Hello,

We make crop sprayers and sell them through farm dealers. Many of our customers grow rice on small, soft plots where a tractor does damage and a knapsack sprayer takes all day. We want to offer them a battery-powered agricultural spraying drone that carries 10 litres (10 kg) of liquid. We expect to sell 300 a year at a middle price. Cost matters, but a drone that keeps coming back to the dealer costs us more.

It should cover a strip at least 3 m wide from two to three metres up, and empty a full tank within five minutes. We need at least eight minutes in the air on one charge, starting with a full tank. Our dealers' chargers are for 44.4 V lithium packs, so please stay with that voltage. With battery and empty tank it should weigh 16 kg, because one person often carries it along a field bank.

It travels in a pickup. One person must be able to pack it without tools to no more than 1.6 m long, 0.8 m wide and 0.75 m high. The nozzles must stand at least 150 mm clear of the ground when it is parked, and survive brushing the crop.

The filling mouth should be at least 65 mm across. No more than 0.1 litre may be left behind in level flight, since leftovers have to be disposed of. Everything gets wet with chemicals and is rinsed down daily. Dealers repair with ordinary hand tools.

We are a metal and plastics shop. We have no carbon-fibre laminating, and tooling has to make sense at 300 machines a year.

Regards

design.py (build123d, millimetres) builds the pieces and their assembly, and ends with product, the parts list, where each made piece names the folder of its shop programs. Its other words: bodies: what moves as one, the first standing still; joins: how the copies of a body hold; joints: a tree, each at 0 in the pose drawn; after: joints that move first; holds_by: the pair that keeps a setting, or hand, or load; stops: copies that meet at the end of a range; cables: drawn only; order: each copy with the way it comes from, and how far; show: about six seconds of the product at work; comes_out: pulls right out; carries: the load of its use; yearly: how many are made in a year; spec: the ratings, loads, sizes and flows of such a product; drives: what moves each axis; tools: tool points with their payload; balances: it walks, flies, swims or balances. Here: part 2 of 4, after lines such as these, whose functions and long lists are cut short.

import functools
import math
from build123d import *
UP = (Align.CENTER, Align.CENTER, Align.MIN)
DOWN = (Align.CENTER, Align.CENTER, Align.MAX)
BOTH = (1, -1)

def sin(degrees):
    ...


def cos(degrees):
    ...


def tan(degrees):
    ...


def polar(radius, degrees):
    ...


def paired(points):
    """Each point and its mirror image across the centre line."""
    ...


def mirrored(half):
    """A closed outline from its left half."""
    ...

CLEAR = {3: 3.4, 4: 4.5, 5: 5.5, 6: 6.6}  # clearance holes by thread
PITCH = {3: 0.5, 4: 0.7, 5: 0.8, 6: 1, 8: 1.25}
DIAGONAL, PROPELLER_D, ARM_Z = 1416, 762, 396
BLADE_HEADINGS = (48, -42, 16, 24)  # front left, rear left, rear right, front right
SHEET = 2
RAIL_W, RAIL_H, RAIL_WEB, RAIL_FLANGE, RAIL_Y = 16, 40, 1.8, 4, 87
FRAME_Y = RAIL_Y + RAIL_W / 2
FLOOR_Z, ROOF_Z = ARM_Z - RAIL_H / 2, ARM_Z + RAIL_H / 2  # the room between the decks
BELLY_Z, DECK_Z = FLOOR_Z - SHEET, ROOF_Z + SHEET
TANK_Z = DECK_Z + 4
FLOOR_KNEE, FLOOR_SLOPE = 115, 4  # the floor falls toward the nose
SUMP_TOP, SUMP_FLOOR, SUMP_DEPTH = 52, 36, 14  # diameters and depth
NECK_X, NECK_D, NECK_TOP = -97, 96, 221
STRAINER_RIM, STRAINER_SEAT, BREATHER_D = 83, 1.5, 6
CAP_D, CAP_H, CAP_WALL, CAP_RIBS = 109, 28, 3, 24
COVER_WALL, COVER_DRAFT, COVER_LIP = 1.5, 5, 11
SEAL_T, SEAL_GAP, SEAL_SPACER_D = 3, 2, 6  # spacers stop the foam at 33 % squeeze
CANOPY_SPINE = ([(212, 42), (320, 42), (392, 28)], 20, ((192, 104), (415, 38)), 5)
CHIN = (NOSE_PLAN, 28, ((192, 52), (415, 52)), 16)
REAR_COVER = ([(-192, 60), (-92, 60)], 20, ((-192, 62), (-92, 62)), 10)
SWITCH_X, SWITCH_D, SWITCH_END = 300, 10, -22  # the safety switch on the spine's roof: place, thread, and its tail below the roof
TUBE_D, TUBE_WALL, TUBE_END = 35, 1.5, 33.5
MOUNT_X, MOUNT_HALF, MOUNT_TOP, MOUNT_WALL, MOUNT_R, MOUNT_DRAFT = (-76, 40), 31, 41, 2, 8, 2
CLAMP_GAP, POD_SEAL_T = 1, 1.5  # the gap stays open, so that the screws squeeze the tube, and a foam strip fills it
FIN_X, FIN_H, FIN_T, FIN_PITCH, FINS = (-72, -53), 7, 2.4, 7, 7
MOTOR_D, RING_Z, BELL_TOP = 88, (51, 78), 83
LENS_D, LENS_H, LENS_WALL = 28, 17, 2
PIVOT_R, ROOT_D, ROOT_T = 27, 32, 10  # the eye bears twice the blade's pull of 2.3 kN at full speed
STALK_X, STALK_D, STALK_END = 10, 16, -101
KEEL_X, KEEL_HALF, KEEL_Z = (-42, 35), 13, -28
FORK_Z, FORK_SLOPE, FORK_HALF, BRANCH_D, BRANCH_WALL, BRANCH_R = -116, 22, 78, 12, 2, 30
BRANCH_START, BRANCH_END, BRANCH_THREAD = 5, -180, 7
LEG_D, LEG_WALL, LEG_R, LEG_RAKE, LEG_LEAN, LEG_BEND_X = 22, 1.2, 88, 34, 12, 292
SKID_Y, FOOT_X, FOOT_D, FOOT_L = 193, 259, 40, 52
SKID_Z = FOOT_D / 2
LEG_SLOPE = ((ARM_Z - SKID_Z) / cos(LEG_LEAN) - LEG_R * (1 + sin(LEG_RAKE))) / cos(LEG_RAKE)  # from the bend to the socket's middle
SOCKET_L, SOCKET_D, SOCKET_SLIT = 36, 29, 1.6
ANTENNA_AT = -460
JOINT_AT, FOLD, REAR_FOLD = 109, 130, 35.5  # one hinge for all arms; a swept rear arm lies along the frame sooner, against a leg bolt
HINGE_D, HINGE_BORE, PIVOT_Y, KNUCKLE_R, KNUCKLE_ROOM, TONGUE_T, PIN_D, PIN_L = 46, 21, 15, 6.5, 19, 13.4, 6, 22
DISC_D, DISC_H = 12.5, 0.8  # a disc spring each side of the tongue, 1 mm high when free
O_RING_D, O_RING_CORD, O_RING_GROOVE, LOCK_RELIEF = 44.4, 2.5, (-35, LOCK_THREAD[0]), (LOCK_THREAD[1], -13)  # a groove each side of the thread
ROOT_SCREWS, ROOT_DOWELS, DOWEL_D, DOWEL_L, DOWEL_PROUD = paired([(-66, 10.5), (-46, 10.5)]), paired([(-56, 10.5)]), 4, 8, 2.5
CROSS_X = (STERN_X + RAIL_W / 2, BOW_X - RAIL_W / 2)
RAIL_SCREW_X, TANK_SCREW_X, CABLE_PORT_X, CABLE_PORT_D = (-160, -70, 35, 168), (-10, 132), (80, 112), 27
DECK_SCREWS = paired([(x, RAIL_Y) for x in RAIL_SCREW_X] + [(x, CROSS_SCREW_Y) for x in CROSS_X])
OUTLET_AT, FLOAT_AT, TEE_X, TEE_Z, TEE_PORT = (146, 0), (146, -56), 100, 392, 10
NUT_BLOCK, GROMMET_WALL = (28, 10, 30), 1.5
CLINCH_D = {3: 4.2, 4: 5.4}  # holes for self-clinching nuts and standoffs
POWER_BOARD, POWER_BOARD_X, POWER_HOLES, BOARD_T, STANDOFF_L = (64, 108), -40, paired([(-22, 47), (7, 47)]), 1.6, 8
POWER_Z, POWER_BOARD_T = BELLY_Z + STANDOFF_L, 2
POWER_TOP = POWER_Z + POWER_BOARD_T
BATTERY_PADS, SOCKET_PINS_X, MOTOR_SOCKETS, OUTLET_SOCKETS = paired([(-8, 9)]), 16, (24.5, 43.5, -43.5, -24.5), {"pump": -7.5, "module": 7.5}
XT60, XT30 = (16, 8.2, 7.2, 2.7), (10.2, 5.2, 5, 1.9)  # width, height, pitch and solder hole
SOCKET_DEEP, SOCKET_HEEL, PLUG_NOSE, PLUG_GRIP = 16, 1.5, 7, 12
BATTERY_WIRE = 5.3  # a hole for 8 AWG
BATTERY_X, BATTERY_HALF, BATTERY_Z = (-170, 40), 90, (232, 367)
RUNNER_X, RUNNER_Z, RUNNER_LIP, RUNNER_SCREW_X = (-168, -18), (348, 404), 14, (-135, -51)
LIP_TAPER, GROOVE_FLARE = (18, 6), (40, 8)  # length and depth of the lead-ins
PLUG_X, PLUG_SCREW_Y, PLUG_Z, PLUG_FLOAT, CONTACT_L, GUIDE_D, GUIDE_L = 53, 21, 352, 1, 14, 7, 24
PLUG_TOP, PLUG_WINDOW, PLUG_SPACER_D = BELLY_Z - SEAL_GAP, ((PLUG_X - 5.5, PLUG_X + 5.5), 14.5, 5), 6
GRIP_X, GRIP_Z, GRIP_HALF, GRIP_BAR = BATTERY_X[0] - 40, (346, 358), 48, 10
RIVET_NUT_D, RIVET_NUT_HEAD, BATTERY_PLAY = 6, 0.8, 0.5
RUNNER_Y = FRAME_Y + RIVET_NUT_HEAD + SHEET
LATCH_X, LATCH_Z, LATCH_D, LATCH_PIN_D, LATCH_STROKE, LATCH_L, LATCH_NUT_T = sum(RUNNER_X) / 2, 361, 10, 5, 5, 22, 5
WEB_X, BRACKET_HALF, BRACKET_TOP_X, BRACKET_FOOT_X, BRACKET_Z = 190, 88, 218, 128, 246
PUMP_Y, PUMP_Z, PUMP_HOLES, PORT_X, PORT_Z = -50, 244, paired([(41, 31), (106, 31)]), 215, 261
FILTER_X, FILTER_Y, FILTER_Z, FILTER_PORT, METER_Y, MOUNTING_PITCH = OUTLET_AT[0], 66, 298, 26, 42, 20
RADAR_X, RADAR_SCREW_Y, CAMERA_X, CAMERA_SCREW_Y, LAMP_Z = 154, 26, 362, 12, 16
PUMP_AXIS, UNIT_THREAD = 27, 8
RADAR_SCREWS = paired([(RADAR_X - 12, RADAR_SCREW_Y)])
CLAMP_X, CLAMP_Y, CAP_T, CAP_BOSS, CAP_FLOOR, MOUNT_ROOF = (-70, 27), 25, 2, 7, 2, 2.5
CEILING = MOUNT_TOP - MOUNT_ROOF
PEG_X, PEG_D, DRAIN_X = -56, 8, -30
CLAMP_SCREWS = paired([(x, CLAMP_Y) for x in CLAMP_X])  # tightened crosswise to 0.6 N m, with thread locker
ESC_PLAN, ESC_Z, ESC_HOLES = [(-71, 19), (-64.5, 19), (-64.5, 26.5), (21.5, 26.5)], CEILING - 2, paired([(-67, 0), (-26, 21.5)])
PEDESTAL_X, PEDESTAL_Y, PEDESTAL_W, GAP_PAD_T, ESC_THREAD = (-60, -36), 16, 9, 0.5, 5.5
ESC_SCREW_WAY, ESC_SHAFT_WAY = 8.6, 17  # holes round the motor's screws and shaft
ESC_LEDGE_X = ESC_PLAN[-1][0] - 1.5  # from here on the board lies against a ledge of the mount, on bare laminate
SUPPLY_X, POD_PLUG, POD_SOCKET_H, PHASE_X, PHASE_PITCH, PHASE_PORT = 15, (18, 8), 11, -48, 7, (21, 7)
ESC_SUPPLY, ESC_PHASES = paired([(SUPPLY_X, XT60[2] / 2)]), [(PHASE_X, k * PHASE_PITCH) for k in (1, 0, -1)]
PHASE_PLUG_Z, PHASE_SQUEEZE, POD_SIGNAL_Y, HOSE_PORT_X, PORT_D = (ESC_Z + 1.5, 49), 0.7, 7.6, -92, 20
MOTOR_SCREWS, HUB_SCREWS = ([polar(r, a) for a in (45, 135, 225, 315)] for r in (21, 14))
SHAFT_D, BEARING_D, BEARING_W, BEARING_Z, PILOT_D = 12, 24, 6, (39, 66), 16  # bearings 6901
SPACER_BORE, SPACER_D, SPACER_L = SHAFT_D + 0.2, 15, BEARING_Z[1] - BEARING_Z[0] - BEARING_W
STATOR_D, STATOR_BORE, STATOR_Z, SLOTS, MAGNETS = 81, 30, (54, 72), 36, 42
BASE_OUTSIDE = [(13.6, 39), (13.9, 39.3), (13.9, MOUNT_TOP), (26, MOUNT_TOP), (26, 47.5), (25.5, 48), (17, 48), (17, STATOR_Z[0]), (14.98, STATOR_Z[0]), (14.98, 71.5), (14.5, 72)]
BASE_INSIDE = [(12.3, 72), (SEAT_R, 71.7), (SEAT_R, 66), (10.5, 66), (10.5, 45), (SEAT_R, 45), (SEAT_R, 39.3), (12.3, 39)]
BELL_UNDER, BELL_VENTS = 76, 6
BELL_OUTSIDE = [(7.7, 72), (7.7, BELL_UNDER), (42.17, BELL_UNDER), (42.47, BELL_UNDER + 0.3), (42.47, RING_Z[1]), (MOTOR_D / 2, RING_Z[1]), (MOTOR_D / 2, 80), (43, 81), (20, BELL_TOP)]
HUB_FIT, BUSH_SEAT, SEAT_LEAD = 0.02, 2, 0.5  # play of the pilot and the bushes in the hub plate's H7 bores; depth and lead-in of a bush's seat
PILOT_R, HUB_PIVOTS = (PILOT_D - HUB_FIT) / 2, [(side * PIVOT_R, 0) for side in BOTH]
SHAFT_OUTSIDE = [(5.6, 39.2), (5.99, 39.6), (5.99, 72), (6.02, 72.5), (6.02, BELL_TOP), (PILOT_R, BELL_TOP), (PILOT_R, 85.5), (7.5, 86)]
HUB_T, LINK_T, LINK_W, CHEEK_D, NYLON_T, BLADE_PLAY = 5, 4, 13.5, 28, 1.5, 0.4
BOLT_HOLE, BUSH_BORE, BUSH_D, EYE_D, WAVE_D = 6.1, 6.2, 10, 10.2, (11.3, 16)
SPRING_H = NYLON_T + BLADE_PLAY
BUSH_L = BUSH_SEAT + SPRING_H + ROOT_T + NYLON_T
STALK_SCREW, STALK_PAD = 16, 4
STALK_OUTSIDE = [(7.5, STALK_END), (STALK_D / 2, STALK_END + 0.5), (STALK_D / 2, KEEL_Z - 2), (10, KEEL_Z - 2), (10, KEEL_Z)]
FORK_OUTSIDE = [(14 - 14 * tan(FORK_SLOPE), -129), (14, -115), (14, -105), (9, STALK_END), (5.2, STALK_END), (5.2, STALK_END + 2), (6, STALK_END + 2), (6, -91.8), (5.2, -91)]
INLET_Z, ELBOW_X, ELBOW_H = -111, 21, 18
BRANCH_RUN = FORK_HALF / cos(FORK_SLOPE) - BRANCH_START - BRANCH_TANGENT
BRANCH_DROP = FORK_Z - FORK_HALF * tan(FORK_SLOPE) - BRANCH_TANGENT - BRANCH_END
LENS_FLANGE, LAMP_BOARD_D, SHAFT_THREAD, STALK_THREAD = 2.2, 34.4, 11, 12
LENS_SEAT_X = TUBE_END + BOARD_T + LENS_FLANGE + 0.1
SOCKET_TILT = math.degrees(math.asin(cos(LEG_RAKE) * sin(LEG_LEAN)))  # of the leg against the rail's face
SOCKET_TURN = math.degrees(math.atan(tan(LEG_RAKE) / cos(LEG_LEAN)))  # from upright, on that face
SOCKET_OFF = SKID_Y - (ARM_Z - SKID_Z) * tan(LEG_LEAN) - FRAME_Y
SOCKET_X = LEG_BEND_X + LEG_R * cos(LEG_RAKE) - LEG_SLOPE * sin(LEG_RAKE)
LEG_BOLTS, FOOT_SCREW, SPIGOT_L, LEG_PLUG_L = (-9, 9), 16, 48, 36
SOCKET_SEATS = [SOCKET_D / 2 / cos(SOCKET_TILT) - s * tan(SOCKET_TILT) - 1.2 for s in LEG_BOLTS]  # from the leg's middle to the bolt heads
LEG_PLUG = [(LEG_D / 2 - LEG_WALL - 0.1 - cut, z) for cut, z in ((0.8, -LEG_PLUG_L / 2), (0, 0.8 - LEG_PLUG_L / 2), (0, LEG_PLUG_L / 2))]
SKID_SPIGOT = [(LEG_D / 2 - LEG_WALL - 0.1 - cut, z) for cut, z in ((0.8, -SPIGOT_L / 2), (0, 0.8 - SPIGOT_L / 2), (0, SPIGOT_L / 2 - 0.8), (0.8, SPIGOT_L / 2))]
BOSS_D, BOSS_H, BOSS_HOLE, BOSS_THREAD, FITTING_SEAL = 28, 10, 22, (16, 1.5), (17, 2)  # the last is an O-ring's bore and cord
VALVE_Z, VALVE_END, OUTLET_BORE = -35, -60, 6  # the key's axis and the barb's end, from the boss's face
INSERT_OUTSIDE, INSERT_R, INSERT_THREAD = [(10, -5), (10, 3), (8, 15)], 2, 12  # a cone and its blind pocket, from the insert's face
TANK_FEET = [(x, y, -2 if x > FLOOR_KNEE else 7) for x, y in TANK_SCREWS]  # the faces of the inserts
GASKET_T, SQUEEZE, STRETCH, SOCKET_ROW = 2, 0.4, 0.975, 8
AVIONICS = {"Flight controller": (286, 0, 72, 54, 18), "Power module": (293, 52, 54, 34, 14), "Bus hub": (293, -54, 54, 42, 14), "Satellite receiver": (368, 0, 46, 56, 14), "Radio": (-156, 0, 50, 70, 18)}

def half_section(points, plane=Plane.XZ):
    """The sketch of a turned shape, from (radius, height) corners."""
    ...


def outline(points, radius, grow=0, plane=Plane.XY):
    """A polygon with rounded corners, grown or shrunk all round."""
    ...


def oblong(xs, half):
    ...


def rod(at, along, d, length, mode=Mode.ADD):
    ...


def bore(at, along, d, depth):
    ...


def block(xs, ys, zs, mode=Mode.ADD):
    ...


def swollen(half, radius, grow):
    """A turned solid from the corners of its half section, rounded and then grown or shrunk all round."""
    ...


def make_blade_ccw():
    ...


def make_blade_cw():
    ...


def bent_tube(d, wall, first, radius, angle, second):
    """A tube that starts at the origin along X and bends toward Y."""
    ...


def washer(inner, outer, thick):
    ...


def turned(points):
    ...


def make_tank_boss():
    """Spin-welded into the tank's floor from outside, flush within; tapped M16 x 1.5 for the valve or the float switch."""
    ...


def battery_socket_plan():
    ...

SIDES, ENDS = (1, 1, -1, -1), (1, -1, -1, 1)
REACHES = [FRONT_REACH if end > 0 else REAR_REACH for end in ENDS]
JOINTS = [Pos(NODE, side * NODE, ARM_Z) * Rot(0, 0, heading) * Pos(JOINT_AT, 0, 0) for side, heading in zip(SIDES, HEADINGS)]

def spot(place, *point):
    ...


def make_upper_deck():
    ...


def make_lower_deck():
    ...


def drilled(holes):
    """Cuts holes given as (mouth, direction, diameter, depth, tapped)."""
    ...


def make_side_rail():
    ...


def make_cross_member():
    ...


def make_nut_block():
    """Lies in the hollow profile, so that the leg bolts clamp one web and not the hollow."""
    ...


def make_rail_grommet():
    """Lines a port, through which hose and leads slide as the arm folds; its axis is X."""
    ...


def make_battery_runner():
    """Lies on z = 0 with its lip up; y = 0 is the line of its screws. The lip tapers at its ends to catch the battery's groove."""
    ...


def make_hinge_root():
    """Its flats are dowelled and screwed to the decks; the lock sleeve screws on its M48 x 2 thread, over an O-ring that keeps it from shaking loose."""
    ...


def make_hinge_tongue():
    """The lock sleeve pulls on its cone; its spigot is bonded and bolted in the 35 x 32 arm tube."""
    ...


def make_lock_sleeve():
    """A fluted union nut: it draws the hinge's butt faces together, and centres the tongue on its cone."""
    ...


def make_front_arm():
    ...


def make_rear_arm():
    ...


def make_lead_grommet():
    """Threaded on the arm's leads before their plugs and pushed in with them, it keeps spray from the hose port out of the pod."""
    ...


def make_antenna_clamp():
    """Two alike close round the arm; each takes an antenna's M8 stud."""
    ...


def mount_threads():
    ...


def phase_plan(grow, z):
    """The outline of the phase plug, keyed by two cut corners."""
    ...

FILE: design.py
@functools.cache
def mount_casting():
    """A finned box, open below, that saddles the tube on its end wall and a rib, and houses and cools the motor's controller."""
    rim = Plane.XY.offset(CLAMP_GAP / 2)
    with BuildPart() as room:
        extrude(outline(oblong(MOUNT_X, MOUNT_HALF), MOUNT_R, -MOUNT_WALL), CEILING, taper=MOUNT_DRAFT)
        fillet(room.edges().group_by(Axis.Z)[-1], 1.5)
        for x, y in CLAMP_SCREWS:
            extrude(Pos(x, y * 1.2) * outline(oblong((-4 if x > 0 else -14, 4), 9), 3.9), MOUNT_TOP, taper=-1.2, mode=Mode.SUBTRACT)
        x = CLAMP_X[1]
        extrude(half_section([(x - 1, 0), (x + 1, 0), (x + 2, MOUNT_TOP), (x - 2, MOUNT_TOP)]), CLAMP_Y, both=True, mode=Mode.SUBTRACT)
        for xs, y, half, z in [*((PEDESTAL_X, side * PEDESTAL_Y, PEDESTAL_W / 2, ESC_Z + GAP_PAD_T) for side in BOTH), ((ESC_LEDGE_X, x), 0, 8, ESC_Z)]:  # the last backs the board as its plug is pushed in
            extrude(Pos(0, y, z) * outline(oblong(xs, half), 1), MOUNT_TOP - z, taper=-MOUNT_DRAFT, mode=Mode.SUBTRACT)
        with Locations(*((*at, ESC_Z) for at in ESC_HOLES)):
            Cone(3, 3.2, 4, align=UP, mode=Mode.SUBTRACT)
    with BuildPart() as mount:
        extrude(outline(oblong(MOUNT_X, MOUNT_HALF), MOUNT_R, 0, rim), MOUNT_TOP - CLAMP_GAP / 2, taper=MOUNT_DRAFT)
        fillet(mount.edges().group_by(Axis.Z)[-1], 3)
        for k in range(FINS):
            seat = Plane.XY.offset(MOUNT_TOP - 1).shift_origin((0, (k - FINS // 2) * FIN_PITCH, MOUNT_TOP - 1))
            extrude(outline(oblong(FIN_X, FIN_T / 2), 1, 0, seat), FIN_H + 1, taper=MOUNT_DRAFT)
        with Locations(*((*at, MOUNT_TOP - 1) for at in ESC_HOLES)):
            Cone(3.5, 3.2, 6, align=UP)
        add(room.part, mode=Mode.SUBTRACT)
        bore((MOUNT_X[0], 0, 0), (1, 0, 0), TUBE_D, TUBE_END - MOUNT_X[0])
        bore((TUBE_END, 0, 0), (1, 0, 0), LENS_D + 0.3, 10)
        extrude(phase_plan(0, CEILING), MOUNT_ROOF, taper=-MOUNT_DRAFT, mode=Mode.SUBTRACT)
        for places, d in (([(0, 0)], 28), (MOTOR_SCREWS, CLEAR[4])):
            with Locations(*((*at, CEILING) for at in places)):
                Cone(d / 2, d / 2 + 0.15, MOUNT_ROOF, align=UP, mode=Mode.SUBTRACT)
    return mount.part


def blind_thread(at, along, d, depth, pitch):
    """A tapped hole, and the drilled hole that runs three pitches deeper."""
    bore(at, along, d, depth)
    bore(at, along, d - pitch, depth + 3 * pitch)


def make_motor_mount():
    with BuildPart() as mount:
        add(mount_casting())
        for at, along, d, depth, _ in mount_threads():
            blind_thread(at, along, d, depth, PITCH[d])
    return mount.part


@functools.cache
def cap_casting():
    """The lower half of the clamp; its keel carries the nozzle stalk."""
    rim = Plane((0, 0, -CLAMP_GAP / 2), (1, 0, 0), (0, 0, -1))
    depth = -KEEL_Z - CLAMP_GAP / 2
    with BuildPart() as cap:
        rod((MOUNT_X[0], 0, 0), (1, 0, 0), TUBE_D + 2 * CAP_FLOOR, MOUNT_X[1] - MOUNT_X[0])
        block(MOUNT_X, (-MOUNT_HALF, MOUNT_HALF), (0, -CLAMP_GAP / 2 - CAP_T))
        for x in CLAMP_X:
            extrude(outline(oblong((x - 5 if x > 0 else x - 12, x + 5), MOUNT_HALF + 5), 1, 0, rim), CAP_BOSS, taper=MOUNT_DRAFT)
        for x in (CLAMP_X[0] + 12, CLAMP_X[1] - 12):
            loft([outline(oblong((x - t, x + t), half), 0.4, 0, rim.offset(z)) for z, t, half in ((1, 1.1, MOUNT_HALF - 1), (16, 0.8, 9))])
        extrude(outline(oblong(MOUNT_X, MOUNT_HALF), MOUNT_R, 0, rim), depth, taper=MOUNT_DRAFT, mode=Mode.INTERSECT)
        extrude(outline(oblong(KEEL_X, KEEL_HALF), 7, 0, rim), depth, taper=MOUNT_DRAFT)
        fillet(cap.edges().group_by(Axis.Z)[0], 2)
        extrude(outline(oblong(KEEL_X, KEEL_HALF), 7, -CAP_FLOOR, rim), depth - CAP_FLOOR, taper=MOUNT_DRAFT, mode=Mode.SUBTRACT)
        bore((MOUNT_X[0], 0, 0), (1, 0, 0), TUBE_D, LENS_SEAT_X - MOUNT_X[0])
        bore((TUBE_END, 0, 0), (1, 0, 0), LENS_D + 0.3, 10)
        with Locations((PEG_X, 0, -TUBE_D / 2 - 1)):
            Cone(PEG_D / 2, PEG_D / 2 - 0.15, 3, align=UP)  # clocks the pod on the tube
    return cap.part


def cap_holes():
    up = (0, 0, 1)
    return ([((*at, -CLAMP_GAP / 2 - CAP_BOSS), up, CLEAR[4], CAP_BOSS + 1, False) for at in CLAMP_SCREWS]
            + [((x, 0, KEEL_Z), up, CLEAR[3], CAP_FLOOR + 1, False) for x in (DRAIN_X, STALK_X - STALK_SCREW, STALK_X + STALK_SCREW)])


def make_mount_cap():
    with BuildPart() as cap:
        add(cap_casting())
        drilled(cap_holes())
    return cap.part


def make_pod_seal():
    """One side of the seam between mount and cap."""
    with BuildPart() as seal:
        extrude(outline(oblong(MOUNT_X, MOUNT_HALF), MOUNT_R), POD_SEAL_T)
        for end, d in ((LENS_SEAT_X, TUBE_D), (MOUNT_X[1], LENS_D)):
            block((MOUNT_X[0], end), (-MOUNT_HALF, d / 2), (0, POD_SEAL_T), Mode.SUBTRACT)
        with Locations(*CLAMP_SCREWS):
            Hole(CLEAR[4] / 2)
    return seal.part


def make_lamp_lens():
    """Its flange is caught between the lamp board and the pod's end wall."""
    top, r = LENS_FLANGE + LENS_H, LENS_D / 2
    with BuildPart() as lens:
        with BuildSketch(Plane.XZ) as section:
            Polygon((r - LENS_WALL, 0), (17.2, 0), (17.1, LENS_FLANGE), (r, LENS_FLANGE), (r - 1, top), (0, top), (0, top - LENS_WALL), (r - 1 - LENS_WALL, top - LENS_WALL), align=None)
            fillet(section.vertices().sort_by_distance((r, top, 0))[0], 6)
            fillet(section.vertices().sort_by_distance((r - 1 - LENS_WALL, top - LENS_WALL, 0))[0], 6 - LENS_WALL)
        revolve(axis=Axis.Z)
    return lens.part


def bare_board(plan, thick, holes):
    with BuildPart() as board:
        extrude(plan, thick)
        for places, d in holes:
            with Locations(*places):
                Hole(d / 2)
    return board.part


def power_board_plan():
    return outline(oblong((-POWER_BOARD[0] / 2, POWER_BOARD[0] / 2), POWER_BOARD[1] / 2), 3)


def make_power_board():
    tails = [([(SOCKET_PINS_X, y + pole * kind[2] / 2) for y in ys for pole in BOTH], kind[3]) for ys, kind in ((MOTOR_SOCKETS, XT60), (OUTLET_SOCKETS.values(), XT30))]
    return bare_board(power_board_plan(), POWER_BOARD_T, [(POWER_HOLES, 3.2), (BATTERY_PADS, BATTERY_WIRE), *tails])


def motor_board_plan():
    """The motor's screws are reached through it."""
    with BuildSketch() as plan:
        add(outline(mirrored(ESC_PLAN), 2))
        Circle(ESC_SHAFT_WAY / 2, mode=Mode.SUBTRACT)
        with Locations(*MOTOR_SCREWS):
            Circle(ESC_SCREW_WAY / 2, mode=Mode.SUBTRACT)
    return plan.sketch


def make_motor_board():
    return bare_board(motor_board_plan(), BOARD_T, [(ESC_HOLES, 3.2), (ESC_SUPPLY + ESC_PHASES, XT60[3])])


def make_lamp_board():
    with BuildPart() as board:
        Cylinder(LAMP_BOARD_D / 2, BOARD_T, align=UP)
    return board.part


def make_motor_base():
    """Seats two 6901 bearings and the stator."""
    with BuildPart() as base:
        revolve(half_section(BASE_OUTSIDE + BASE_INSIDE), Axis.Z)
        with Locations(*MOTOR_SCREWS):
            Hole(2)
    return base.part


def make_bearing_spacer():
    """Takes the shaft screw's preload past the balls."""
    return washer(SPACER_BORE, SPACER_D, SPACER_L)


def bell_vents():
    return [outline([polar(r, 360 * k / BELL_VENTS + a) for r, a in ((22, -19), (40, -22), (40, 22), (22, 19))], 3.5) for k in range(BELL_VENTS)]


def make_motor_bell():
    """Its spokes draw air through the windings."""
    with BuildPart() as bell:
        revolve(half_section([*BELL_OUTSIDE, (6.5, BELL_TOP), (SHAFT_D / 2, BELL_TOP - 0.5), (SHAFT_D / 2, 72)]), Axis.Z)
        for vent in bell_vents():
            extrude(vent, BELL_TOP, mode=Mode.SUBTRACT)
        with Locations(*HUB_SCREWS):
            Hole(1.5)
    return bell.part


def make_motor_shaft():
    """Its head is the propeller's 16 mm pilot."""
    with BuildPart() as shaft:
        revolve(half_section([*SHAFT_OUTSIDE, (0, SHAFT_OUTSIDE[-1][1]), (0, SHAFT_OUTSIDE[0][1])]), Axis.Z)
        blind_thread((0, 0, SHAFT_OUTSIDE[0][1]), (0, 0, 1), 5, SHAFT_THREAD, PITCH[5])
    return shaft.part


def make_hub_plate():
    """Its bore and the two bush seats centre the blades on the shaft."""
    with BuildPart() as plate:
        with BuildSketch() as plan:
            SlotCenterToCenter(2 * PIVOT_R, CHEEK_D)
            Circle(19)
            fillet(plan.vertices().sort_by_distance((0, 0, 0))[:4], 5)
        extrude(amount=HUB_T)
        with Locations((0, 0, HUB_T)):
            with Locations(*HUB_PIVOTS):
                CounterBoreHole(BOLT_HOLE / 2, BUSH_D / 2, BUSH_SEAT)
            chamfer(plate.edges(Select.LAST).group_by(Axis.Z)[-1], SEAT_LEAD)
            Hole(PILOT_D / 2)
            with Locations(*HUB_SCREWS):
                Hole(CLEAR[3] / 2)
    return plate.part


def hub_link_holes():
    return [((side * PIVOT_R, 0, LINK_T), (0, 0, -1), BOLT_HOLE, LINK_T, False) for side in BOTH]


def make_hub_link():
    """The upper cheek, bolted hard down on the two bushes; its waist leaves the hub screws free."""
    with BuildPart() as link:
        with BuildSketch() as plan:
            Rectangle(2 * PIVOT_R, LINK_W)
            with GridLocations(2 * PIVOT_R, 0, 2, 1):
                Circle(CHEEK_D / 2)
            fillet(plan.vertices().sort_by_distance((0, 0, 0))[:4], 3)
        extrude(amount=LINK_T)
        drilled(hub_link_holes())
    return link.part


def make_blade_bush():
    """The blade turns on it; it holds the cheeks apart against the bolt's preload."""
    return washer(BUSH_BORE, BUSH_D - HUB_FIT, BUSH_L)


def make_stalk_root():
    """Is bonded to the stalk under its head, and gives when the nozzles strike the crop."""
    with BuildPart() as root:
        with BuildSketch():
            SlotOverall(2 * STALK_SCREW + 14, 24)
        extrude(amount=-STALK_PAD)
        Cone(10.5, 11.8, 17, align=DOWN)
        CounterBoreHole(STALK_D / 2 + 0.03, 10.1, 2)
        with GridLocations(2 * STALK_SCREW, 0, 2, 1):
            Hole(1.6)
    return root.part


def make_stalk():
    """Tapped M12 x 1 for the fork."""
    return turned([*STALK_OUTSIDE, (5.5, KEEL_Z), (5.5, STALK_END + STALK_THREAD), (6, STALK_END + STALK_THREAD), (6, STALK_END)])


def make_fork_hub():
    """Shares the liquid from an M6 inlet between two M12 x 1 branches."""
    with BuildPart() as hub:
        revolve(half_section([*FORK_OUTSIDE, (0, FORK_OUTSIDE[-1][1]), (0, FORK_OUTSIDE[0][1])], Plane.XZ.rotated((0, 0, 180))), Axis.Z)
        for side in BOTH:
            way = Vector(0, side * cos(FORK_SLOPE), -sin(FORK_SLOPE))
            bore((0, 0, FORK_Z), way, BRANCH_D - 1, 20)
            bore(Vector(0, 0, FORK_Z) + way * (BRANCH_START - 1.5), way, BRANCH_D, 20)
            with Locations(Plane(origin=(0, 0, FORK_Z), z_dir=-way)):
                Cone(5.5, 0, 5.5 / tan(59), align=UP, mode=Mode.SUBTRACT)
        bore((0, 0, INLET_Z), (1, 0, 0), 5, 15)
        bore((7, 0, INLET_Z), (1, 0, 0), 6, 8)
    return hub.part


def make_fork_branch():
    return bent_tube(BRANCH_D, BRANCH_WALL, BRANCH_RUN, BRANCH_R, 90 - FORK_SLOPE, BRANCH_DROP)


def leg_place(end, side):
    """X runs out along the ground bar, Y up the leaning plane of the bend."""
    return Plane((end * FOOT_X, side * SKID_Y, SKID_Z), (end, 0, 0), Vector(end, 0, 0).cross(Vector(0, -side * sin(LEG_LEAN), cos(LEG_LEAN)))).location


def socket_seat(end, side):
    """On the leg's axis: X runs up the rail's face along the leg, Z away from the rail."""
    return Plane((end * SOCKET_X, side * (FRAME_Y + SOCKET_OFF), ARM_Z), (-end * sin(SOCKET_TURN), 0, cos(SOCKET_TURN)), (0, side, 0)).location


def leg_holes(hand):
    seat = leg_place(1, hand).inverse() * socket_seat(1, hand)
    inward = spot(seat, 0, 0, -1) - seat.position
    bolts = [(tuple(spot(seat, s, 0, LEG_D / 2 + 1 - s * tan(SOCKET_TILT))), tuple(inward), CLEAR[5], LEG_D + 2, False) for s in LEG_BOLTS]
    return [*bolts, ((FOOT_SCREW, LEG_D / 2, 0), (0, -1, 0), CLEAR[4], 4, False)]


def leg(hand):
    with BuildPart() as tube:
        add(bent_tube(LEG_D, LEG_WALL, LEG_BEND_X - FOOT_X, LEG_R, 90 + LEG_RAKE, LEG_SLOPE + SOCKET_L / 2))
        drilled(leg_holes(hand))
    return tube.part


def make_leg_a():
    """Front left and rear right."""
    return leg(1)


def make_leg_b():
    """Front right and rear left: the bolt holes slant the other way."""
    return leg(-1)


def bar_holes():
    return [((end * (FOOT_X - FOOT_SCREW), 0, LEG_D / 2), (0, 0, -1), CLEAR[4], 4, False) for end in BOTH]


def make_ground_bar():
    with BuildPart() as bar:
        with BuildSketch(Plane.YZ):
            Circle(LEG_D / 2)
            Circle(LEG_D / 2 - LEG_WALL, mode=Mode.SUBTRACT)
        extrude(amount=FOOT_X, both=True)
        drilled(bar_holes())
    return bar.part


def spigot_holes():
    return [((SKID_SPIGOT[1][0], 0, end * FOOT_SCREW), (-1, 0, 0), 4, 7, True) for end in BOTH]


def make_skid_spigot():
    with BuildPart() as spigot:
        revolve(half_section([*SKID_SPIGOT, (5, SPIGOT_L / 2), (5, -SPIGOT_L / 2)], Plane.YZ), Axis.Z)
        drilled(spigot_holes())
    return spigot.part


def make_foot_sleeve():
    """Covers the joint of leg and bar; the screws' heads key it."""
    half, r = FOOT_L / 2, FOOT_D / 2
    with BuildPart() as foot:
        revolve(half_section([(-half, STRETCH * LEG_D / 2), (half, STRETCH * LEG_D / 2), (half - 0.5, r), (0.5 - half, r)], Plane.XY), Axis.X)
        fillet(foot.edges().filter_by(GeomType.CIRCLE).group_by(SortBy.RADIUS)[-1], 3)
        with GridLocations(2 * FOOT_SCREW, 0, 2, 1):
            with Locations((0, 0, r - 4)):
                Cone(6.5, 6, 8, align=UP)
            Cylinder(3.7, r + 4, align=UP, mode=Mode.SUBTRACT)
    return foot.part


def socket_section():
    with BuildSketch() as section:
        Circle(SOCKET_D / 2)
        Rectangle(20, SOCKET_OFF + 4, align=(Align.CENTER, Align.MAX))
        Circle(LEG_D / 2 + 0.1, mode=Mode.SUBTRACT)
    return section.sketch


def make_leg_socket():
    """Its bore runs along X; its back is milled to the slant of the rail."""
    seat = Plane(Rot(0, -SOCKET_TILT, 0))
    with BuildPart() as socket:
        extrude(Plane.YZ * socket_section(), SOCKET_L / 2, both=True)
        split(bisect_by=seat.offset(-SOCKET_OFF))
        with Locations(seat):
            Box(2 * SOCKET_L, SOCKET_D, SOCKET_SLIT, align=(Align.CENTER, Align.MIN, Align.CENTER), mode=Mode.SUBTRACT)  # lets it close on the leg
        for s, height in zip(LEG_BOLTS, SOCKET_SEATS):
            bore(seat.from_local_coords((s, 0, height)), seat.z_dir, 10, 5)
            bore(seat.from_local_coords((s, 0, height)), -seat.z_dir, CLEAR[5], 40)
    return socket.part


def leg_plug_holes():
    seat = Plane(Rot(0, -SOCKET_TILT, 0))
    return [(tuple(seat.from_local_coords((s, 0, LEG_D / 2 - s * tan(SOCKET_TILT)))), tuple(-seat.z_dir), CLEAR[5], LEG_D, False) for s in LEG_BOLTS]


def make_leg_plug():
    """Keeps the leg round under its bolts."""
    with BuildPart() as plug:
        revolve(half_section([*((x, r) for r, x in LEG_PLUG), (LEG_PLUG_L / 2, 0), (-LEG_PLUG_L / 2, 0)], Plane.XY), Axis.X)
        drilled(leg_plug_holes())
    return plug.part



def screw(d, length, head_d, head_h, key, button=False):
    crown = [(head_d / 2, 0.15 * head_h), (0.45 * head_d, 0.4 * head_h), (0.62 * key, head_h)] if button else [(head_d / 2, 0.9 * head_h), (0.45 * head_d, head_h)]
    with BuildPart() as piece:
        revolve(half_section([(0, -length), (0.38 * d, -length), (d / 2, 0.12 * d - length), (d / 2, 0), (head_d / 2, 0), *crown, (0, head_h)]), Axis.Z)
        with BuildSketch(Plane.XY.offset(head_h)):
            RegularPolygon(key / 2, 6, major_radius=False)
        extrude(amount=-0.55 * head_h, mode=Mode.SUBTRACT)
    return piece.part


@functools.cache
def cap_screw(d, length):
    """ISO 4762"""
    head, key = {3: (5.5, 2.5), 4: (7, 3), 5: (8.5, 4), 6: (10, 5)}[d]
    return screw(d, length, head, d, key)


@functools.cache
def button_screw(d, length):
    """ISO 7380"""
    return screw(d, length, 1.9 * d, 0.55 * d, (d + 1) / 2, button=True)


@functools.cache
def nut(d, flats, high, collar=0):
    with BuildPart() as piece:
        with BuildSketch():
            RegularPolygon(flats / 2, 6, major_radius=False, rotation=30)
        extrude(amount=high)
        if collar:
            Cylinder(0.45 * flats, high + collar, align=UP)
        Hole(d / 2)
    return piece.part


def lock_nut(d):
    """ISO 10511"""
    return nut(d, *{3: (5.5, 2.4, 1.6), 5: (8, 4.7, 1.5), 6: (10, 5.2, 1.8)}[d])


def clinch_nut(d, shank, body, high):
    return turned([(d / 2, -0.9), (shank / 2, -0.9), (shank / 2, 0), (body / 2, 0), (body / 2, high), (d / 2, high)])


def dowel(d, length):
    """ISO 2338"""
    return turned([(0, 0), (0.4 * d, 0), (d / 2, d / 10), (d / 2, length - d / 10), (0.4 * d, length), (0, length)])


def make_wave_spring():
    return washer(*WAVE_D, SPRING_H)


def make_hinge_spring():
    return washer(PIN_D + 0.2, DISC_D, DISC_H)


def o_ring(inner, cord):
    with BuildPart() as ring:
        Torus((inner + cord) / 2, cord / 2)
    return ring.part


def make_thermal_pad():
    """Insulates the board's copper from a pedestal; drawn as squeezed."""
    with BuildPart() as pad:
        Box(PEDESTAL_X[1] - PEDESTAL_X[0], PEDESTAL_W, GAP_PAD_T, align=UP)
    return pad.part


def plug_plan(wide, high, grow=0):
    """The section of a plug, keyed by two cut corners."""
    x, y, cut = high / 2, wide / 2, high / 4
    return outline([(-x, -y), (x, -y), (x, y - cut), (x - cut, y), (cut - x, y), (-x, y - cut)], 1, grow)


def board_socket(size, deep, tails, along):
    with BuildPart() as socket:
        extrude(plug_plan(*size[:2]), deep)
        extrude(Pos(0, 0, deep) * plug_plan(*size[:2], -0.7), -PLUG_NOSE, mode=Mode.SUBTRACT)
        for at, d in tails:
            rod(at, along, d - 0.1, BOARD_T + 0.8)
    return socket.part


def lying_socket(size):
    return board_socket(size, SOCKET_DEEP, [((size[1] / 2, pole * size[2] / 2, SOCKET_HEEL), size[3]) for pole in BOTH], (1, 0, 0))


def make_pod_socket():
    return board_socket(POD_PLUG, POD_SOCKET_H, [((0, y, 0), XT60[3]) for _, y in ESC_SUPPLY], (0, 0, -1))


def lead_plug(size):
    """z = 0 is the socket's mouth."""
    with BuildPart() as plug:
        extrude(plug_plan(*size[:2]), PLUG_GRIP)
        extrude(plug_plan(*size[:2], -0.7), -PLUG_NOSE)
    return plug.part


def make_phase_socket():
    """Three pins on the back of the motor board."""
    with BuildPart() as socket:
        extrude(phase_plan(-0.5, ESC_Z), PHASE_PLUG_Z[0] - ESC_Z)
        for at in ESC_PHASES:
            rod((*at, ESC_Z), (0, 0, 1), 3.5, 9)
            rod((*at, ESC_Z), (0, 0, -1), XT60[3] - 0.1, BOARD_T + 0.8)
    return socket.part


def make_phase_plug():
    """Moulded on the motor's leads, it stops the port in the pod's roof like a bung."""
    with BuildPart() as plug:
        extrude(phase_plan(PHASE_SQUEEZE, PHASE_PLUG_Z[0]), PHASE_PLUG_Z[1] - PHASE_PLUG_Z[0])
        for at in ESC_PHASES:
            bore((*at, ESC_Z), (0, 0, 1), 3.5, 9.5)
    return plug.part


def make_breather_valve():
    """A duckbill that lets air in and no liquid out."""
    r = BREATHER_D / 2
    return turned([(0, -9), (0.6, -9), (r + 0.6, -1.5), (r + 0.6, 0), (r, 0), (r, CAP_WALL), (r + 2, CAP_WALL), (r + 2, CAP_WALL + 1), (1.8, CAP_WALL + 1), (1.8, -2), (0, -8.4)])


def make_rivet_nut():
    r = RIVET_NUT_D / 2
    return turned([(2, RIVET_NUT_HEAD), (2, -8), (r, -8), (r, 0), (4.5, 0), (4.5, RIVET_NUT_HEAD)])


def make_tank_insert():
    with BuildPart() as insert:
        add(swollen(INSERT_OUTSIDE, INSERT_R, 0))
        split(bisect_by=Plane.XY)
        bore((0, 0, 0), (0, 0, 1), 6, INSERT_THREAD)
    return insert.part


def make_stator():
    low, high = STATOR_Z
    with BuildPart() as stator:
        with BuildSketch(Plane.XY.offset(low)):
            Circle(STATOR_D / 2)
            Circle(STATOR_BORE / 2, mode=Mode.SUBTRACT)
            with PolarLocations(36, SLOTS, 180 / SLOTS):
                Rectangle(11, 1.2, mode=Mode.SUBTRACT)
            with PolarLocations(22.5, 8):
                Circle(4.5, mode=Mode.SUBTRACT)
        extrude(amount=high - low)
        with Locations((0, 0, (low + high) / 2)), PolarLocations(35, SLOTS):
            Box(8, 3.8, high - low + 6)  # coils
        with Locations((0, 0, low)):
            Cone(STATOR_BORE / 2 + 0.5, STATOR_BORE / 2, 0.5, align=UP, mode=Mode.SUBTRACT)
    return stator.part


def make_magnet_ring():
    with BuildPart() as ring:
        revolve(half_section([(42.5, RING_Z[0]), (MOTOR_D / 2, RING_Z[0]), (MOTOR_D / 2, RING_Z[1]), (42.5, RING_Z[1])]), Axis.Z)
        with Locations((0, 0, STATOR_Z[0])), PolarLocations(STATOR_D / 2 + 1.4, MAGNETS, 180 / MAGNETS):
            Box(2, 5, STATOR_Z[1] - STATOR_Z[0], align=UP)
    return ring.part


def make_inlet_elbow():
    with BuildPart() as elbow:
        rod((ELBOW_X, 0, -6), (0, 0, 1), 13, ELBOW_H + 6)
        rod((14, 0, 0), (1, 0, 0), 10, 7)
        rod((9, 0, 0), (1, 0, 0), 6, 5)
        bore((9, 0, 0), (1, 0, 0), 3.5, ELBOW_X - 9)
        bore((ELBOW_X, 0, -3), (0, 0, 1), 5, ELBOW_H + 3)
    return elbow.part


def make_nozzle_body():
    """The side boss holds the anti-drip diaphragm."""
    with BuildPart() as body:
        revolve(half_section([(0, 0), (8.5, 0), (8.5, -25), (8, -25), (8, -34), (0, -34)], Plane.YZ), Axis.Z)
        rod((0, 0, -14), (1, 0, 0), 14, 14)
        with Locations(Plane(origin=(13, 0, -14), z_dir=(1, 0, 0))):
            Cylinder(11, 11, align=UP)
            Cone(11, 5, 19, align=UP)
        bore((0, 0, 0), (0, 0, -1), BRANCH_D, BRANCH_THREAD)
        Hole(4.5)
    return body.part


def make_nozzle_strainer():
    return turned([(3.4, -35.5), (7.5, -35.5), (7.5, -34), (4.2, -34), (4.2, -20), (3.4, -20)])


def make_nozzle_tip():
    return turned([(0.8, -49), (4, -49), (5.5, -46), (5.5, -37.5), (7.5, -37.5), (7.5, -35.5), (3, -35.5), (3, -45), (0.8, -47.5)])

def make_nozzle_cap():
    with BuildPart() as cap:
        revolve(half_section([(5.6, -42), (8.5, -42), (10, -38), (10, -27), (8, -27), (8, -37.5), (5.6, -37.5)]), Axis.Z)
        with Locations((0, 0, -32.5)), PolarLocations(10.5, 6, 30):
            Box(3, 2.5, 9)
    return cap.part


def make_fill_strainer():
    return turned([(20, -45), (34, -45), (38.6, 0), (STRAINER_RIM / 2 - 0.5, 0), (STRAINER_RIM / 2 - 0.5, 1), (37.6, 1), (33, -44), (20, -44)])


def tank_fitting():
    """A hexagon with an O-ring's groove in its face at z = 0, and an M16 x 1.5 stud."""
    inner, cord = FITTING_SEAL
    with BuildPart() as fitting:
        with BuildSketch():
            RegularPolygon(12, 6, major_radius=False)
        extrude(amount=-6)
        add(Pos(0, 0, SQUEEZE - cord) * washer(inner, inner + 2.6 * cord, cord), mode=Mode.SUBTRACT)
        Cylinder(BOSS_THREAD[0] / 2, BOSS_H, align=UP)
    return fitting.part


def make_float_switch():
    """Its float passes through the boss's thread."""
    with BuildPart() as switch:
        add(tank_fitting())
        Cylinder(2.5, 42, align=UP)
        rod((0, 0, 16), (0, 0, 1), 13, 20)
    return switch.part


def make_valve_body():
    """Shuts the tank off while the filter is open, and drains it with the hose off; its barb takes 12 x 8 hose."""
    with BuildPart() as body:
        add(tank_fitting())
        revolve(half_section([(0, -6), (9, -6), (9, VALVE_Z + 14), (12, VALVE_Z + 11), (12, VALVE_Z - 11), (4.2, VALVE_Z - 14), (4.2, VALVE_END + 5),
                              (4.8, VALVE_END + 5), (3.9, VALVE_END), (0, VALVE_END)]), Axis.Z)
        rod((0, 0, VALVE_Z), (0, -1, 0), 20, 13)
        bore((0, 0, BOSS_H), (0, 0, -1), OUTLET_BORE, BOSS_H - VALVE_END)
        bore((0, 8, VALVE_Z), (0, -1, 0), 12.06, 21)
        bore((0, -7, VALVE_Z), (0, -1, 0), 15.2, 3)
        with BuildSketch(Plane.XZ.offset(13).shift_origin((0, -13, VALVE_Z))):
            SlotArc(CenterArc((0, 0), 8, 0, 90), 2)
        extrude(amount=-2, mode=Mode.SUBTRACT)
    return body.part


def make_valve_key():
    """About its own middle; a peg stops it after a quarter turn."""
    with BuildPart() as key:
        rod((0, 7.9, 0), (0, -1, 0), 12, 21)
        rod((0, -7.05, 0), (0, -1, 0), 15, 2.9)
        rod((0, -13.05, 0), (0, -1, 0), 18, 2)
        rod((8, -13.05, 0), (0, 1, 0), 2, 1.8)
        block((-2, 2), (-15, -24), (-9, 9))
        bore((0, 0, -8), (0, 0, 1), OUTLET_BORE, 16)
    return key.part


def make_latch_body():
    """An index plunger, whose spring is inside; z = 0 is the end from which the pin stands out."""
    r = LATCH_PIN_D / 2 + 0.03
    return turned([(r, 0), (LATCH_D / 2, 0), (LATCH_D / 2, LATCH_L), (r, LATCH_L), (r, LATCH_L - 3), (3.5, LATCH_L - 3), (3.5, 3), (r, 3)])


def make_latch_pin():
    r, collar, knob = LATCH_PIN_D / 2, LATCH_L - 3 - LATCH_STROKE, LATCH_L + 0.5
    return turned([(0, -LATCH_STROKE), (r - 0.8, -LATCH_STROKE), (r, 0.8 - LATCH_STROKE), (r, 3), (3.4, 3), (3.4, collar), (r, collar), (r, knob), (6, knob), (6, knob + 7), (10.5, knob + 10), (10.5, knob + 14), (0, knob + 15)])


def make_safety_switch():
    """Holds the motors off on the ground; z = 0 is the underside of its bezel."""
    r = SWITCH_D / 2
    return turned([(0, SWITCH_END), (4, SWITCH_END), (4, -10), (r, -10), (r, 0), (7, 0), (7, 2), (4, 2), (4, 4), (0, 4)])


def make_main_tee():
    """Stands through the lower deck, 16 mm below and two 8 mm stems across."""
    with BuildPart() as tee:
        rod((0, 0, FLOOR_Z), (0, 0, 1), 22, TEE_Z - FLOOR_Z + 8)
        rod((0, 0, FLOOR_Z), (0, 0, -1), 16, 16)
        rod((0, -24, TEE_Z), (0, 1, 0), 8, 48)
        bore((0, -24, TEE_Z), (0, 1, 0), 6, 48)
        bore((0, 0, TEE_Z + 4), (0, 0, -1), 9, 40)
    return tee.part


def make_side_tee():
    with BuildPart() as tee:
        rod((0, 12, 0), (0, 1, 0), 14, 16)
        with BuildSketch(Plane.XZ.offset(-26)):
            SlotCenterToCenter(2 * TEE_PORT, 14)
        extrude(amount=-16)
        bore((0, 12, 0), (0, 1, 0), 8, 12)
        bore((0, 12, 0), (0, 1, 0), 5, 20)
        block((-TEE_PORT - 3, TEE_PORT + 3), (29, 35), (-3, 3), Mode.SUBTRACT)
        for side in BOTH:
            bore((side * TEE_PORT, 42, 0), (0, -1, 0), 5, 8)
    return tee.part


def make_battery():
    """Its grooves flare to catch the runners, two tapered guides centre the socket before the contacts meet, and a ramp lifts the latch."""
    (rear, front), (low, high), (run, flare) = BATTERY_X, BATTERY_Z, GROOVE_FLARE
    under, over = RUNNER_Z[0] - BATTERY_PLAY, RUNNER_Z[0] + SHEET
    groove = [(rear, under), (front - run, under), (front, under - flare), (front, over + flare), (front - run, over), (rear, over)]
    ramp = [(front - run, BATTERY_HALF), (front, BATTERY_HALF - flare), (front, BATTERY_HALF)]
    with BuildPart() as battery:
        extrude(outline(oblong(BATTERY_X, BATTERY_HALF), 14, 0, Plane.XY.offset(low)), high - low)
        fillet(battery.edges().group_by(Axis.Z)[0], 10)
        with BuildSketch(Plane.XY.offset(GRIP_Z[0])):
            add(outline(oblong((GRIP_X, rear + 20), GRIP_HALF + GRIP_BAR), 6 + GRIP_BAR))
            add(outline(oblong((GRIP_X + GRIP_BAR, rear), GRIP_HALF), 6), mode=Mode.SUBTRACT)
        extrude(amount=GRIP_Z[1] - GRIP_Z[0])  # handle
        for side in BOTH:
            extrude(Pos(0, side * (RUNNER_Y - RUNNER_LIP - BATTERY_PLAY)) * half_section(groove), RUNNER_LIP, dir=(0, side, 0), mode=Mode.SUBTRACT)
            for y, d, long, tip in ((8, 7 + side / 2, CONTACT_L, (1, 1)), (PLUG_SCREW_Y, GUIDE_D, GUIDE_L, (2.5, 8))):  # unequal contacts key the poles
                add(Pos(front, side * y, PLUG_Z) * Rot(0, 90, 0) * turned([(0, 0), (d / 2, 0), (d / 2, long - tip[1]), (d / 2 - tip[0], long), (0, long)]))
        extrude(half_section(ramp, Plane.XY.offset(LATCH_Z)), LATCH_PIN_D / 2 + 1, both=True, mode=Mode.SUBTRACT)
        bore((LATCH_X, BATTERY_HALF, LATCH_Z), (0, -1, 0), LATCH_PIN_D + 0.5, LATCH_STROKE + 1)
    return battery.part


def make_battery_socket():
    with BuildPart() as socket:
        extrude(Pos(0, 0, PLUG_TOP) * battery_socket_plan(), -32)
        for side in BOTH:
            for y, d, long in ((8, 7.06 + side / 2, CONTACT_L), (PLUG_SCREW_Y, GUIDE_D + 0.06, GUIDE_L)):
                funnel = turned([(0, 0), (d / 2 + 1, 0), (d / 2, 1), (d / 2, long + 1), (0, long + 1)])
                add(Pos(BATTERY_X[1], side * y, PLUG_Z) * Rot(0, 90, 0) * funnel, mode=Mode.SUBTRACT)
            bore((PLUG_X, side * PLUG_SCREW_Y, PLUG_TOP), (0, 0, -1), 4, UNIT_THREAD)
    return socket.part


def make_pump():
    """123 x 76 x 52: head below, motor above, foot on x = 0."""
    port = (PORT_X - WEB_X - SHEET, -44, PORT_Z - PUMP_Z)
    with BuildPart() as pump:
        extrude(outline(oblong((0, 52), 28), 8), 50)
        rod((PUMP_AXIS, 0, 50), (0, 0, 1), 44, 73)
        with Locations((PUMP_AXIS, 0, 85)), PolarLocations(23, 14):
            Box(4, 2.5, 56)
        for z in {z for z, _ in PUMP_HOLES}:
            block((0, 10), (-38, 38), (z - 7, z + 7))
        rod(port, (0, 1, 0), 17, 88)
        bore(port, (0, 1, 0), 9, 88)
        bore((PUMP_AXIS, 0, 56), (0, 0, 1), 31, 46)
        bore((PUMP_AXIS, 0, 34), (0, 0, 1), 20, 10)
        bore((PUMP_AXIS, 0, 30), (0, 0, 1), 6.05, 93)
        for z, y in PUMP_HOLES:
            bore((0, y, z), (1, 0, 0), 4, UNIT_THREAD)
    return pump.part


def make_pump_rotor():
    with BuildPart() as rotor:
        rod((0, 0, 30.05), (0, 0, 1), 6, 92)
        rod((0, 0, 58), (0, 0, 1), 30, 42)
        rod((1, 0, 36), (0, 0, 1), 16, 6)  # the eccentric that rocks the diaphragm
    return rotor.part


def make_line_filter():
    """About the middle of its head; in from the right, out to the left. Its lug stands it off the bracket, and its bowl unscrews downward."""
    with BuildPart() as body:
        revolve(half_section([(0, -62), (12, -62), (16, -56), (16, -14), (18, -14), (18, 10), (16, 12), (0, 12)]), Axis.Z)
        block((0, WEB_X - FILTER_X), (-15, 15), (-5, 5))
        rod((0, -FILTER_PORT, 0), (0, 1, 0), 17, 2 * FILTER_PORT)
        bore((0, 0, -54), (0, 0, 1), 20, 60)
        bore((0, -FILTER_PORT, 0), (0, 1, 0), 9, 2 * FILTER_PORT)
        for side in BOTH:
            bore((WEB_X - FILTER_X, side * MOUNTING_PITCH / 2, 0), (-1, 0, 0), 4, UNIT_THREAD)
    return body.part


def make_flow_meter():
    foot = WEB_X + SHEET - PORT_X
    with BuildPart() as meter:
        rod((foot, 0, 0), (1, 0, 0), 32, 37)
        rod((0, -23, 0), (0, 1, 0), 17, 46)
        bore((0, -23, 0), (0, 1, 0), 9, 46)
        for side in BOTH:
            bore((foot, side * MOUNTING_PITCH / 2, 0), (1, 0, 0), 4, UNIT_THREAD)
    return meter.part


def cased(long, wide, high):
    """A boxed unit that stands on z = 0."""
    with BuildPart() as unit:
        with BuildSketch():
            RectangleRounded(long, wide, 4)
        extrude(amount=high)
        chamfer(unit.edges().group_by(Axis.Z)[-1], 1.5)
    return unit.part


def avionics(name):
    """A boxed unit with a row of keyed sockets in each end."""
    _, _, long, wide, high = AVIONICS[name]
    with BuildPart() as unit:
        add(cased(long, wide, high))
        with Locations((0, 0, SOCKET_ROW)), GridLocations(long, 8, 2, int(wide / 8) - 1):
            Box(2, 6, 5, mode=Mode.SUBTRACT)
    return unit.part


def make_radar():
    with BuildPart() as radar:
        add(cased(72, 76, 18))
        for x, y in RADAR_SCREWS:
            bore((x - RADAR_X, y, 0), (0, 0, 1), 4, UNIT_THREAD)
    return radar.part


def make_camera():
    """Hangs from z = 0, with a lamp each side of its lens."""
    with BuildPart() as camera:
        block((-12, 14), (-30, 30), (-52, -24))
        fillet(camera.edges().filter_by(Axis.X), 8)
        Box(18, 34, 9, align=DOWN)
        Box(10, 14, 26, align=DOWN)
        for y, d, long in ((0, 16, 8), (19, 14, 2), (-19, 14, 2)):
            rod((14, y, -38), (1, 0, 0), d, long)
        for side in BOTH:
            bore((0, side * CAMERA_SCREW_Y, 0), (0, 0, -1), 3, UNIT_THREAD)
    return camera.part


def make_satellite_antenna():
    return turned([(0, -7), (4, -7), (4, 0), (13, 0), (14, 3), (14, 32), (11, 36), (10.5, 56), (7, 61), (0, 61)])


def make_radio_antenna():
    return turned([(0, -7), (4, -7), (4, 0), (8, 0), (8, 14), (5, 18), (5, 70), (3.5, 118), (2, 121), (0, 121)])


# Places

def facing(point, z_dir, x_dir=None):
    return Plane(origin=point, x_dir=x_dir, z_dir=z_dir).location


def upright(points, z):
    return [Pos(*at, z) for at in points]


def inverted(points, z):
    return [Pos(*at, z) * OVER for at in points]


def each(frames, places):
    return [frame * place for frame in frames for place in places]


OVER, ALONG = Rot(180, 0, 0), Rot(0, 90, 0)
PODS = [joint * Pos(reach - JOINT_AT, 0, 0) for joint, reach in zip(JOINTS, REACHES)]
HINGES = [joint * Rot(90 - 90 * side, 0, 0) for joint, side in zip(JOINTS, SIDES)]
ROTORS = [Pos(pod.position) * Rot(0, 0, heading) for pod, heading in zip(PODS, BLADE_HEADINGS)]
PIVOTS = each(ROTORS, [Rot(0, 0, a) * Pos(PIVOT_R, 0, 0) for a in (0, 180)])
FORKS = [Pos(spot(pod, STALK_X, 0, 0)) * Rot(0, 0, 90 + 90 * end) for pod, end in zip(PODS, ENDS)]
BRANCHES = each(FORKS, [Pos(0, 0, FORK_Z) * Rot(0, 0, 90 * side) * Rot(0, FORK_SLOPE, 0) * Pos(BRANCH_START, 0, 0) * Rot(-90, 0, 0) for side in BOTH])
NOZZLES = each(FORKS, upright(paired([(0, FORK_HALF)]), BRANCH_END + BRANCH_THREAD))
MASTS = [PODS[arm] * Pos(ANTENNA_AT, 0, 0) for arm in (1, 2)]
CLAMPS = each(MASTS, [Pos(), OVER])
CORNERS = list(zip(ENDS, SIDES))
SEATS = [socket_seat(*corner) for corner in CORNERS]
BARS = [Pos(0, side * SKID_Y, SKID_Z) * Rot(side * LEG_LEAN, 0, 0) for side in BOTH]
FEET = [BARS[side < 0] * Pos(end * FOOT_X, 0, 0) for end, side in CORNERS]
RUNNER_BOLTS = [facing((x, side * RUNNER_Y, ARM_Z), (0, side, 0)) for side in BOTH for x in RUNNER_SCREW_X]
STALK_BOLTS = [(STALK_X + side * STALK_SCREW, 0) for side in BOTH]
POWER_POSTS = [(POWER_BOARD_X + x, y) for x, y in POWER_HOLES]
BLOCK_INSET = RAIL_WEB + NUT_BLOCK[1] / 2
BLOCKS = [Pos(end * SOCKET_X, side * (FRAME_Y - BLOCK_INSET), ARM_Z) * Rot(0, 0, 90 - 90 * end) for end, side in CORNERS]
LATCH = facing((LATCH_X, RUNNER_Y - SHEET - LATCH_NUT_T, LATCH_Z), (0, 1, 0), (0, 0, 1))
PLUG_SCREWS = paired([(PLUG_X, PLUG_SCREW_Y)])
MOTOR_OUTLETS, SMALL_OUTLETS = ([Pos(POWER_BOARD_X + SOCKET_PINS_X - SOCKET_HEEL, y, POWER_TOP + kind[1] / 2) * ALONG for y in ys]
                                for ys, kind in ((MOTOR_SOCKETS, XT60), (OUTLET_SOCKETS.values(), XT30)))
POD_SOCKET = Pos(SUPPLY_X, 0, ESC_Z - BOARD_T) * OVER
BOSSES = [Pos(*OUTLET_AT, TANK_Z - SUMP_DEPTH), Pos(*FLOAT_AT, TANK_Z)]
VALVE, FLOAT = (boss * Pos(0, 0, -BOSS_H) for boss in BOSSES)
FRONT_FEET, REAR_FEET = ([foot for foot in TANK_FEET if (foot[0] > FLOOR_KNEE) == front] for front in (True, False))
NECK = Pos(NECK_X, 0, TANK_Z + NECK_TOP)
COVER_Z, CHIN_Z = DECK_Z + SEAL_GAP, ROOF_Z - CHIN[2][0][1]
SEAL_Z, CAP = DECK_Z - (SEAL_T - SEAL_GAP) / 2, NECK * Pos(0, 0, GASKET_T - SQUEEZE)
STATUS = facing((REAR_COVER[0][0][0] + LAMP_Z * tan(COVER_DRAFT), 0, COVER_Z + LAMP_Z), (-cos(COVER_DRAFT), 0, sin(COVER_DRAFT)), (0, 1, 0))
(SPINE_X, SPINE_Z), (BEAK_X, BEAK_Z) = CANOPY_SPINE[2]
SWITCH_SEAT = facing((SWITCH_X, 0, SPINE_Z - (SWITCH_X - SPINE_X) * (SPINE_Z - BEAK_Z) / (BEAK_X - SPINE_X)), (SPINE_Z - BEAK_Z, 0, BEAK_X - SPINE_X))  # from the canopy's own origin
SWITCH = Pos(0, 0, COVER_Z) * SWITCH_SEAT

if __name__ == "__main__":
    rail, member, runner, socket, bar, spigot, foot = make_side_rail(), make_cross_member(), make_battery_runner(), make_leg_socket(), make_ground_bar(), make_skid_spigot(), make_foot_sleeve()
    leg_a, leg_b, front_arm, rear_arm, clamp = make_leg_a(), make_leg_b(), make_front_arm(), make_rear_arm(), make_antenna_clamp()
    root, tongue, sleeve, mount, mount_cap, lens = make_hinge_root(), make_hinge_tongue(), make_lock_sleeve(), make_motor_mount(), make_mount_cap(), make_lamp_lens()
    motor_board, lamp_board, base, stator, ring, bell, shaft = make_motor_board(), make_lamp_board(), make_motor_base(), make_stator(), make_magnet_ring(), make_motor_bell(), make_motor_shaft()
    hub_plate, hub_link, blade_cw, blade_ccw, blade_bush = make_hub_plate(), make_hub_link(), make_blade_cw(), make_blade_ccw(), make_blade_bush()
    stalk_root, stalk, fork_hub, branch, elbow = make_stalk_root(), make_stalk(), make_fork_hub(), make_fork_branch(), make_inlet_elbow()
    nozzle, strainer, tip, nozzle_cap, side_tee = make_nozzle_body(), make_nozzle_strainer(), make_nozzle_tip(), make_nozzle_cap(), make_side_tee()
    satellite_antenna, radio_antenna = make_satellite_antenna(), make_radio_antenna()
    nut_block, leg_plug, rail_grommet, lead_grommet, bearing_spacer = make_nut_block(), make_leg_plug(), make_rail_grommet(), make_lead_grommet(), make_bearing_spacer()
    sleeve_ring, fitting_ring, thermal_pad, pod_seal = o_ring(O_RING_D, O_RING_CORD), o_ring(*FITTING_SEAL), make_thermal_pad(), make_pod_seal()
    tank_boss, tank_insert, cover_spacer, stalk_washer = make_tank_boss(), make_tank_insert(), washer(3.2, SEAL_SPACER_D, SEAL_GAP), washer(3.2, 7, 0.5)
    front_spacer, rear_spacer = (washer(6.4, 12, TANK_Z + feet[0][2] - DECK_Z) for feet in (FRONT_FEET, REAR_FEET))
    socket_spacer, socket_washer = washer(4.2, PLUG_SPACER_D, FLOOR_Z - PLUG_TOP), washer(4.3, 9, 0.8)
    motor_socket, motor_plug, outlet_socket, outlet_plug = lying_socket(XT60), lead_plug(XT60), lying_socket(XT30), lead_plug(XT30)
    pod_socket, pod_plug, phase_socket, phase_plug = make_pod_socket(), lead_plug(POD_PLUG), make_phase_socket(), make_phase_plug()
    pin, root_dowel, hinge_spring = dowel(PIN_D, PIN_L), dowel(DOWEL_D, DOWEL_L), make_hinge_spring()
    upper_washer, lower_washer = washer(EYE_D, CHEEK_D, NYLON_T), washer(WAVE_D[1] + 0.2, CHEEK_D, NYLON_T)
    inner_ring, outer_ring = washer(SHAFT_D, 15.8, BEARING_W), washer(16.4, BEARING_D, BEARING_W)
    shaft_washer, blade_spring, standoff = washer(5.3, 15, 1.2), make_wave_spring(), washer(3, CLINCH_D[3], STANDOFF_L)
    cover_nut, bracket_nut, rivet_nut = clinch_nut(3, CLINCH_D[3], 6.3, 1.5), clinch_nut(4, CLINCH_D[4], 7.9, 2), make_rivet_nut()
    assembly = Compound(children=[
        Pos(0, 0, BELLY_Z) * make_lower_deck(),  # Lower deck-1
        Pos(0, 0, ROOF_Z) * make_upper_deck(),  # Upper deck-1
        *[Pos(0, side * RAIL_Y, ARM_Z) * Rot(90 - 90 * side, 0, 0) * rail for side in BOTH],  # Side rail
        *[Pos(x, 0, ARM_Z) * Rot(0, 0, 90) * member for x in CROSS_X],  # Cross member
        *[p * nut_block for p in BLOCKS],  # Nut block
        *[Pos(x, side * RAIL_Y, ARM_Z) * Rot(0, 0, 90) * rail_grommet for side in BOTH for x in CABLE_PORT_X],  # Rail grommet
        *[p * button_screw(4, 6) for p in inverted(DECK_SCREWS, BELLY_Z) + upright(DECK_SCREWS, DECK_Z)],  # Deck screw
        *[p * standoff for p in upright(POWER_POSTS, BELLY_Z)],  # Standoff
        Pos(POWER_BOARD_X, 0, POWER_Z) * make_power_board(),  # Power board-1
        *[p * button_screw(3, 6) for p in upright(POWER_POSTS, POWER_TOP)],  # Power board screw
        *[p * motor_socket for p in MOTOR_OUTLETS],  # Motor socket
        *[p * Pos(0, 0, SOCKET_DEEP) * motor_plug for p in MOTOR_OUTLETS],  # Motor plug
        *[p * outlet_socket for p in SMALL_OUTLETS],  # Outlet socket
        *[p * Pos(0, 0, SOCKET_DEEP) * outlet_plug for p in SMALL_OUTLETS],  # Outlet plug
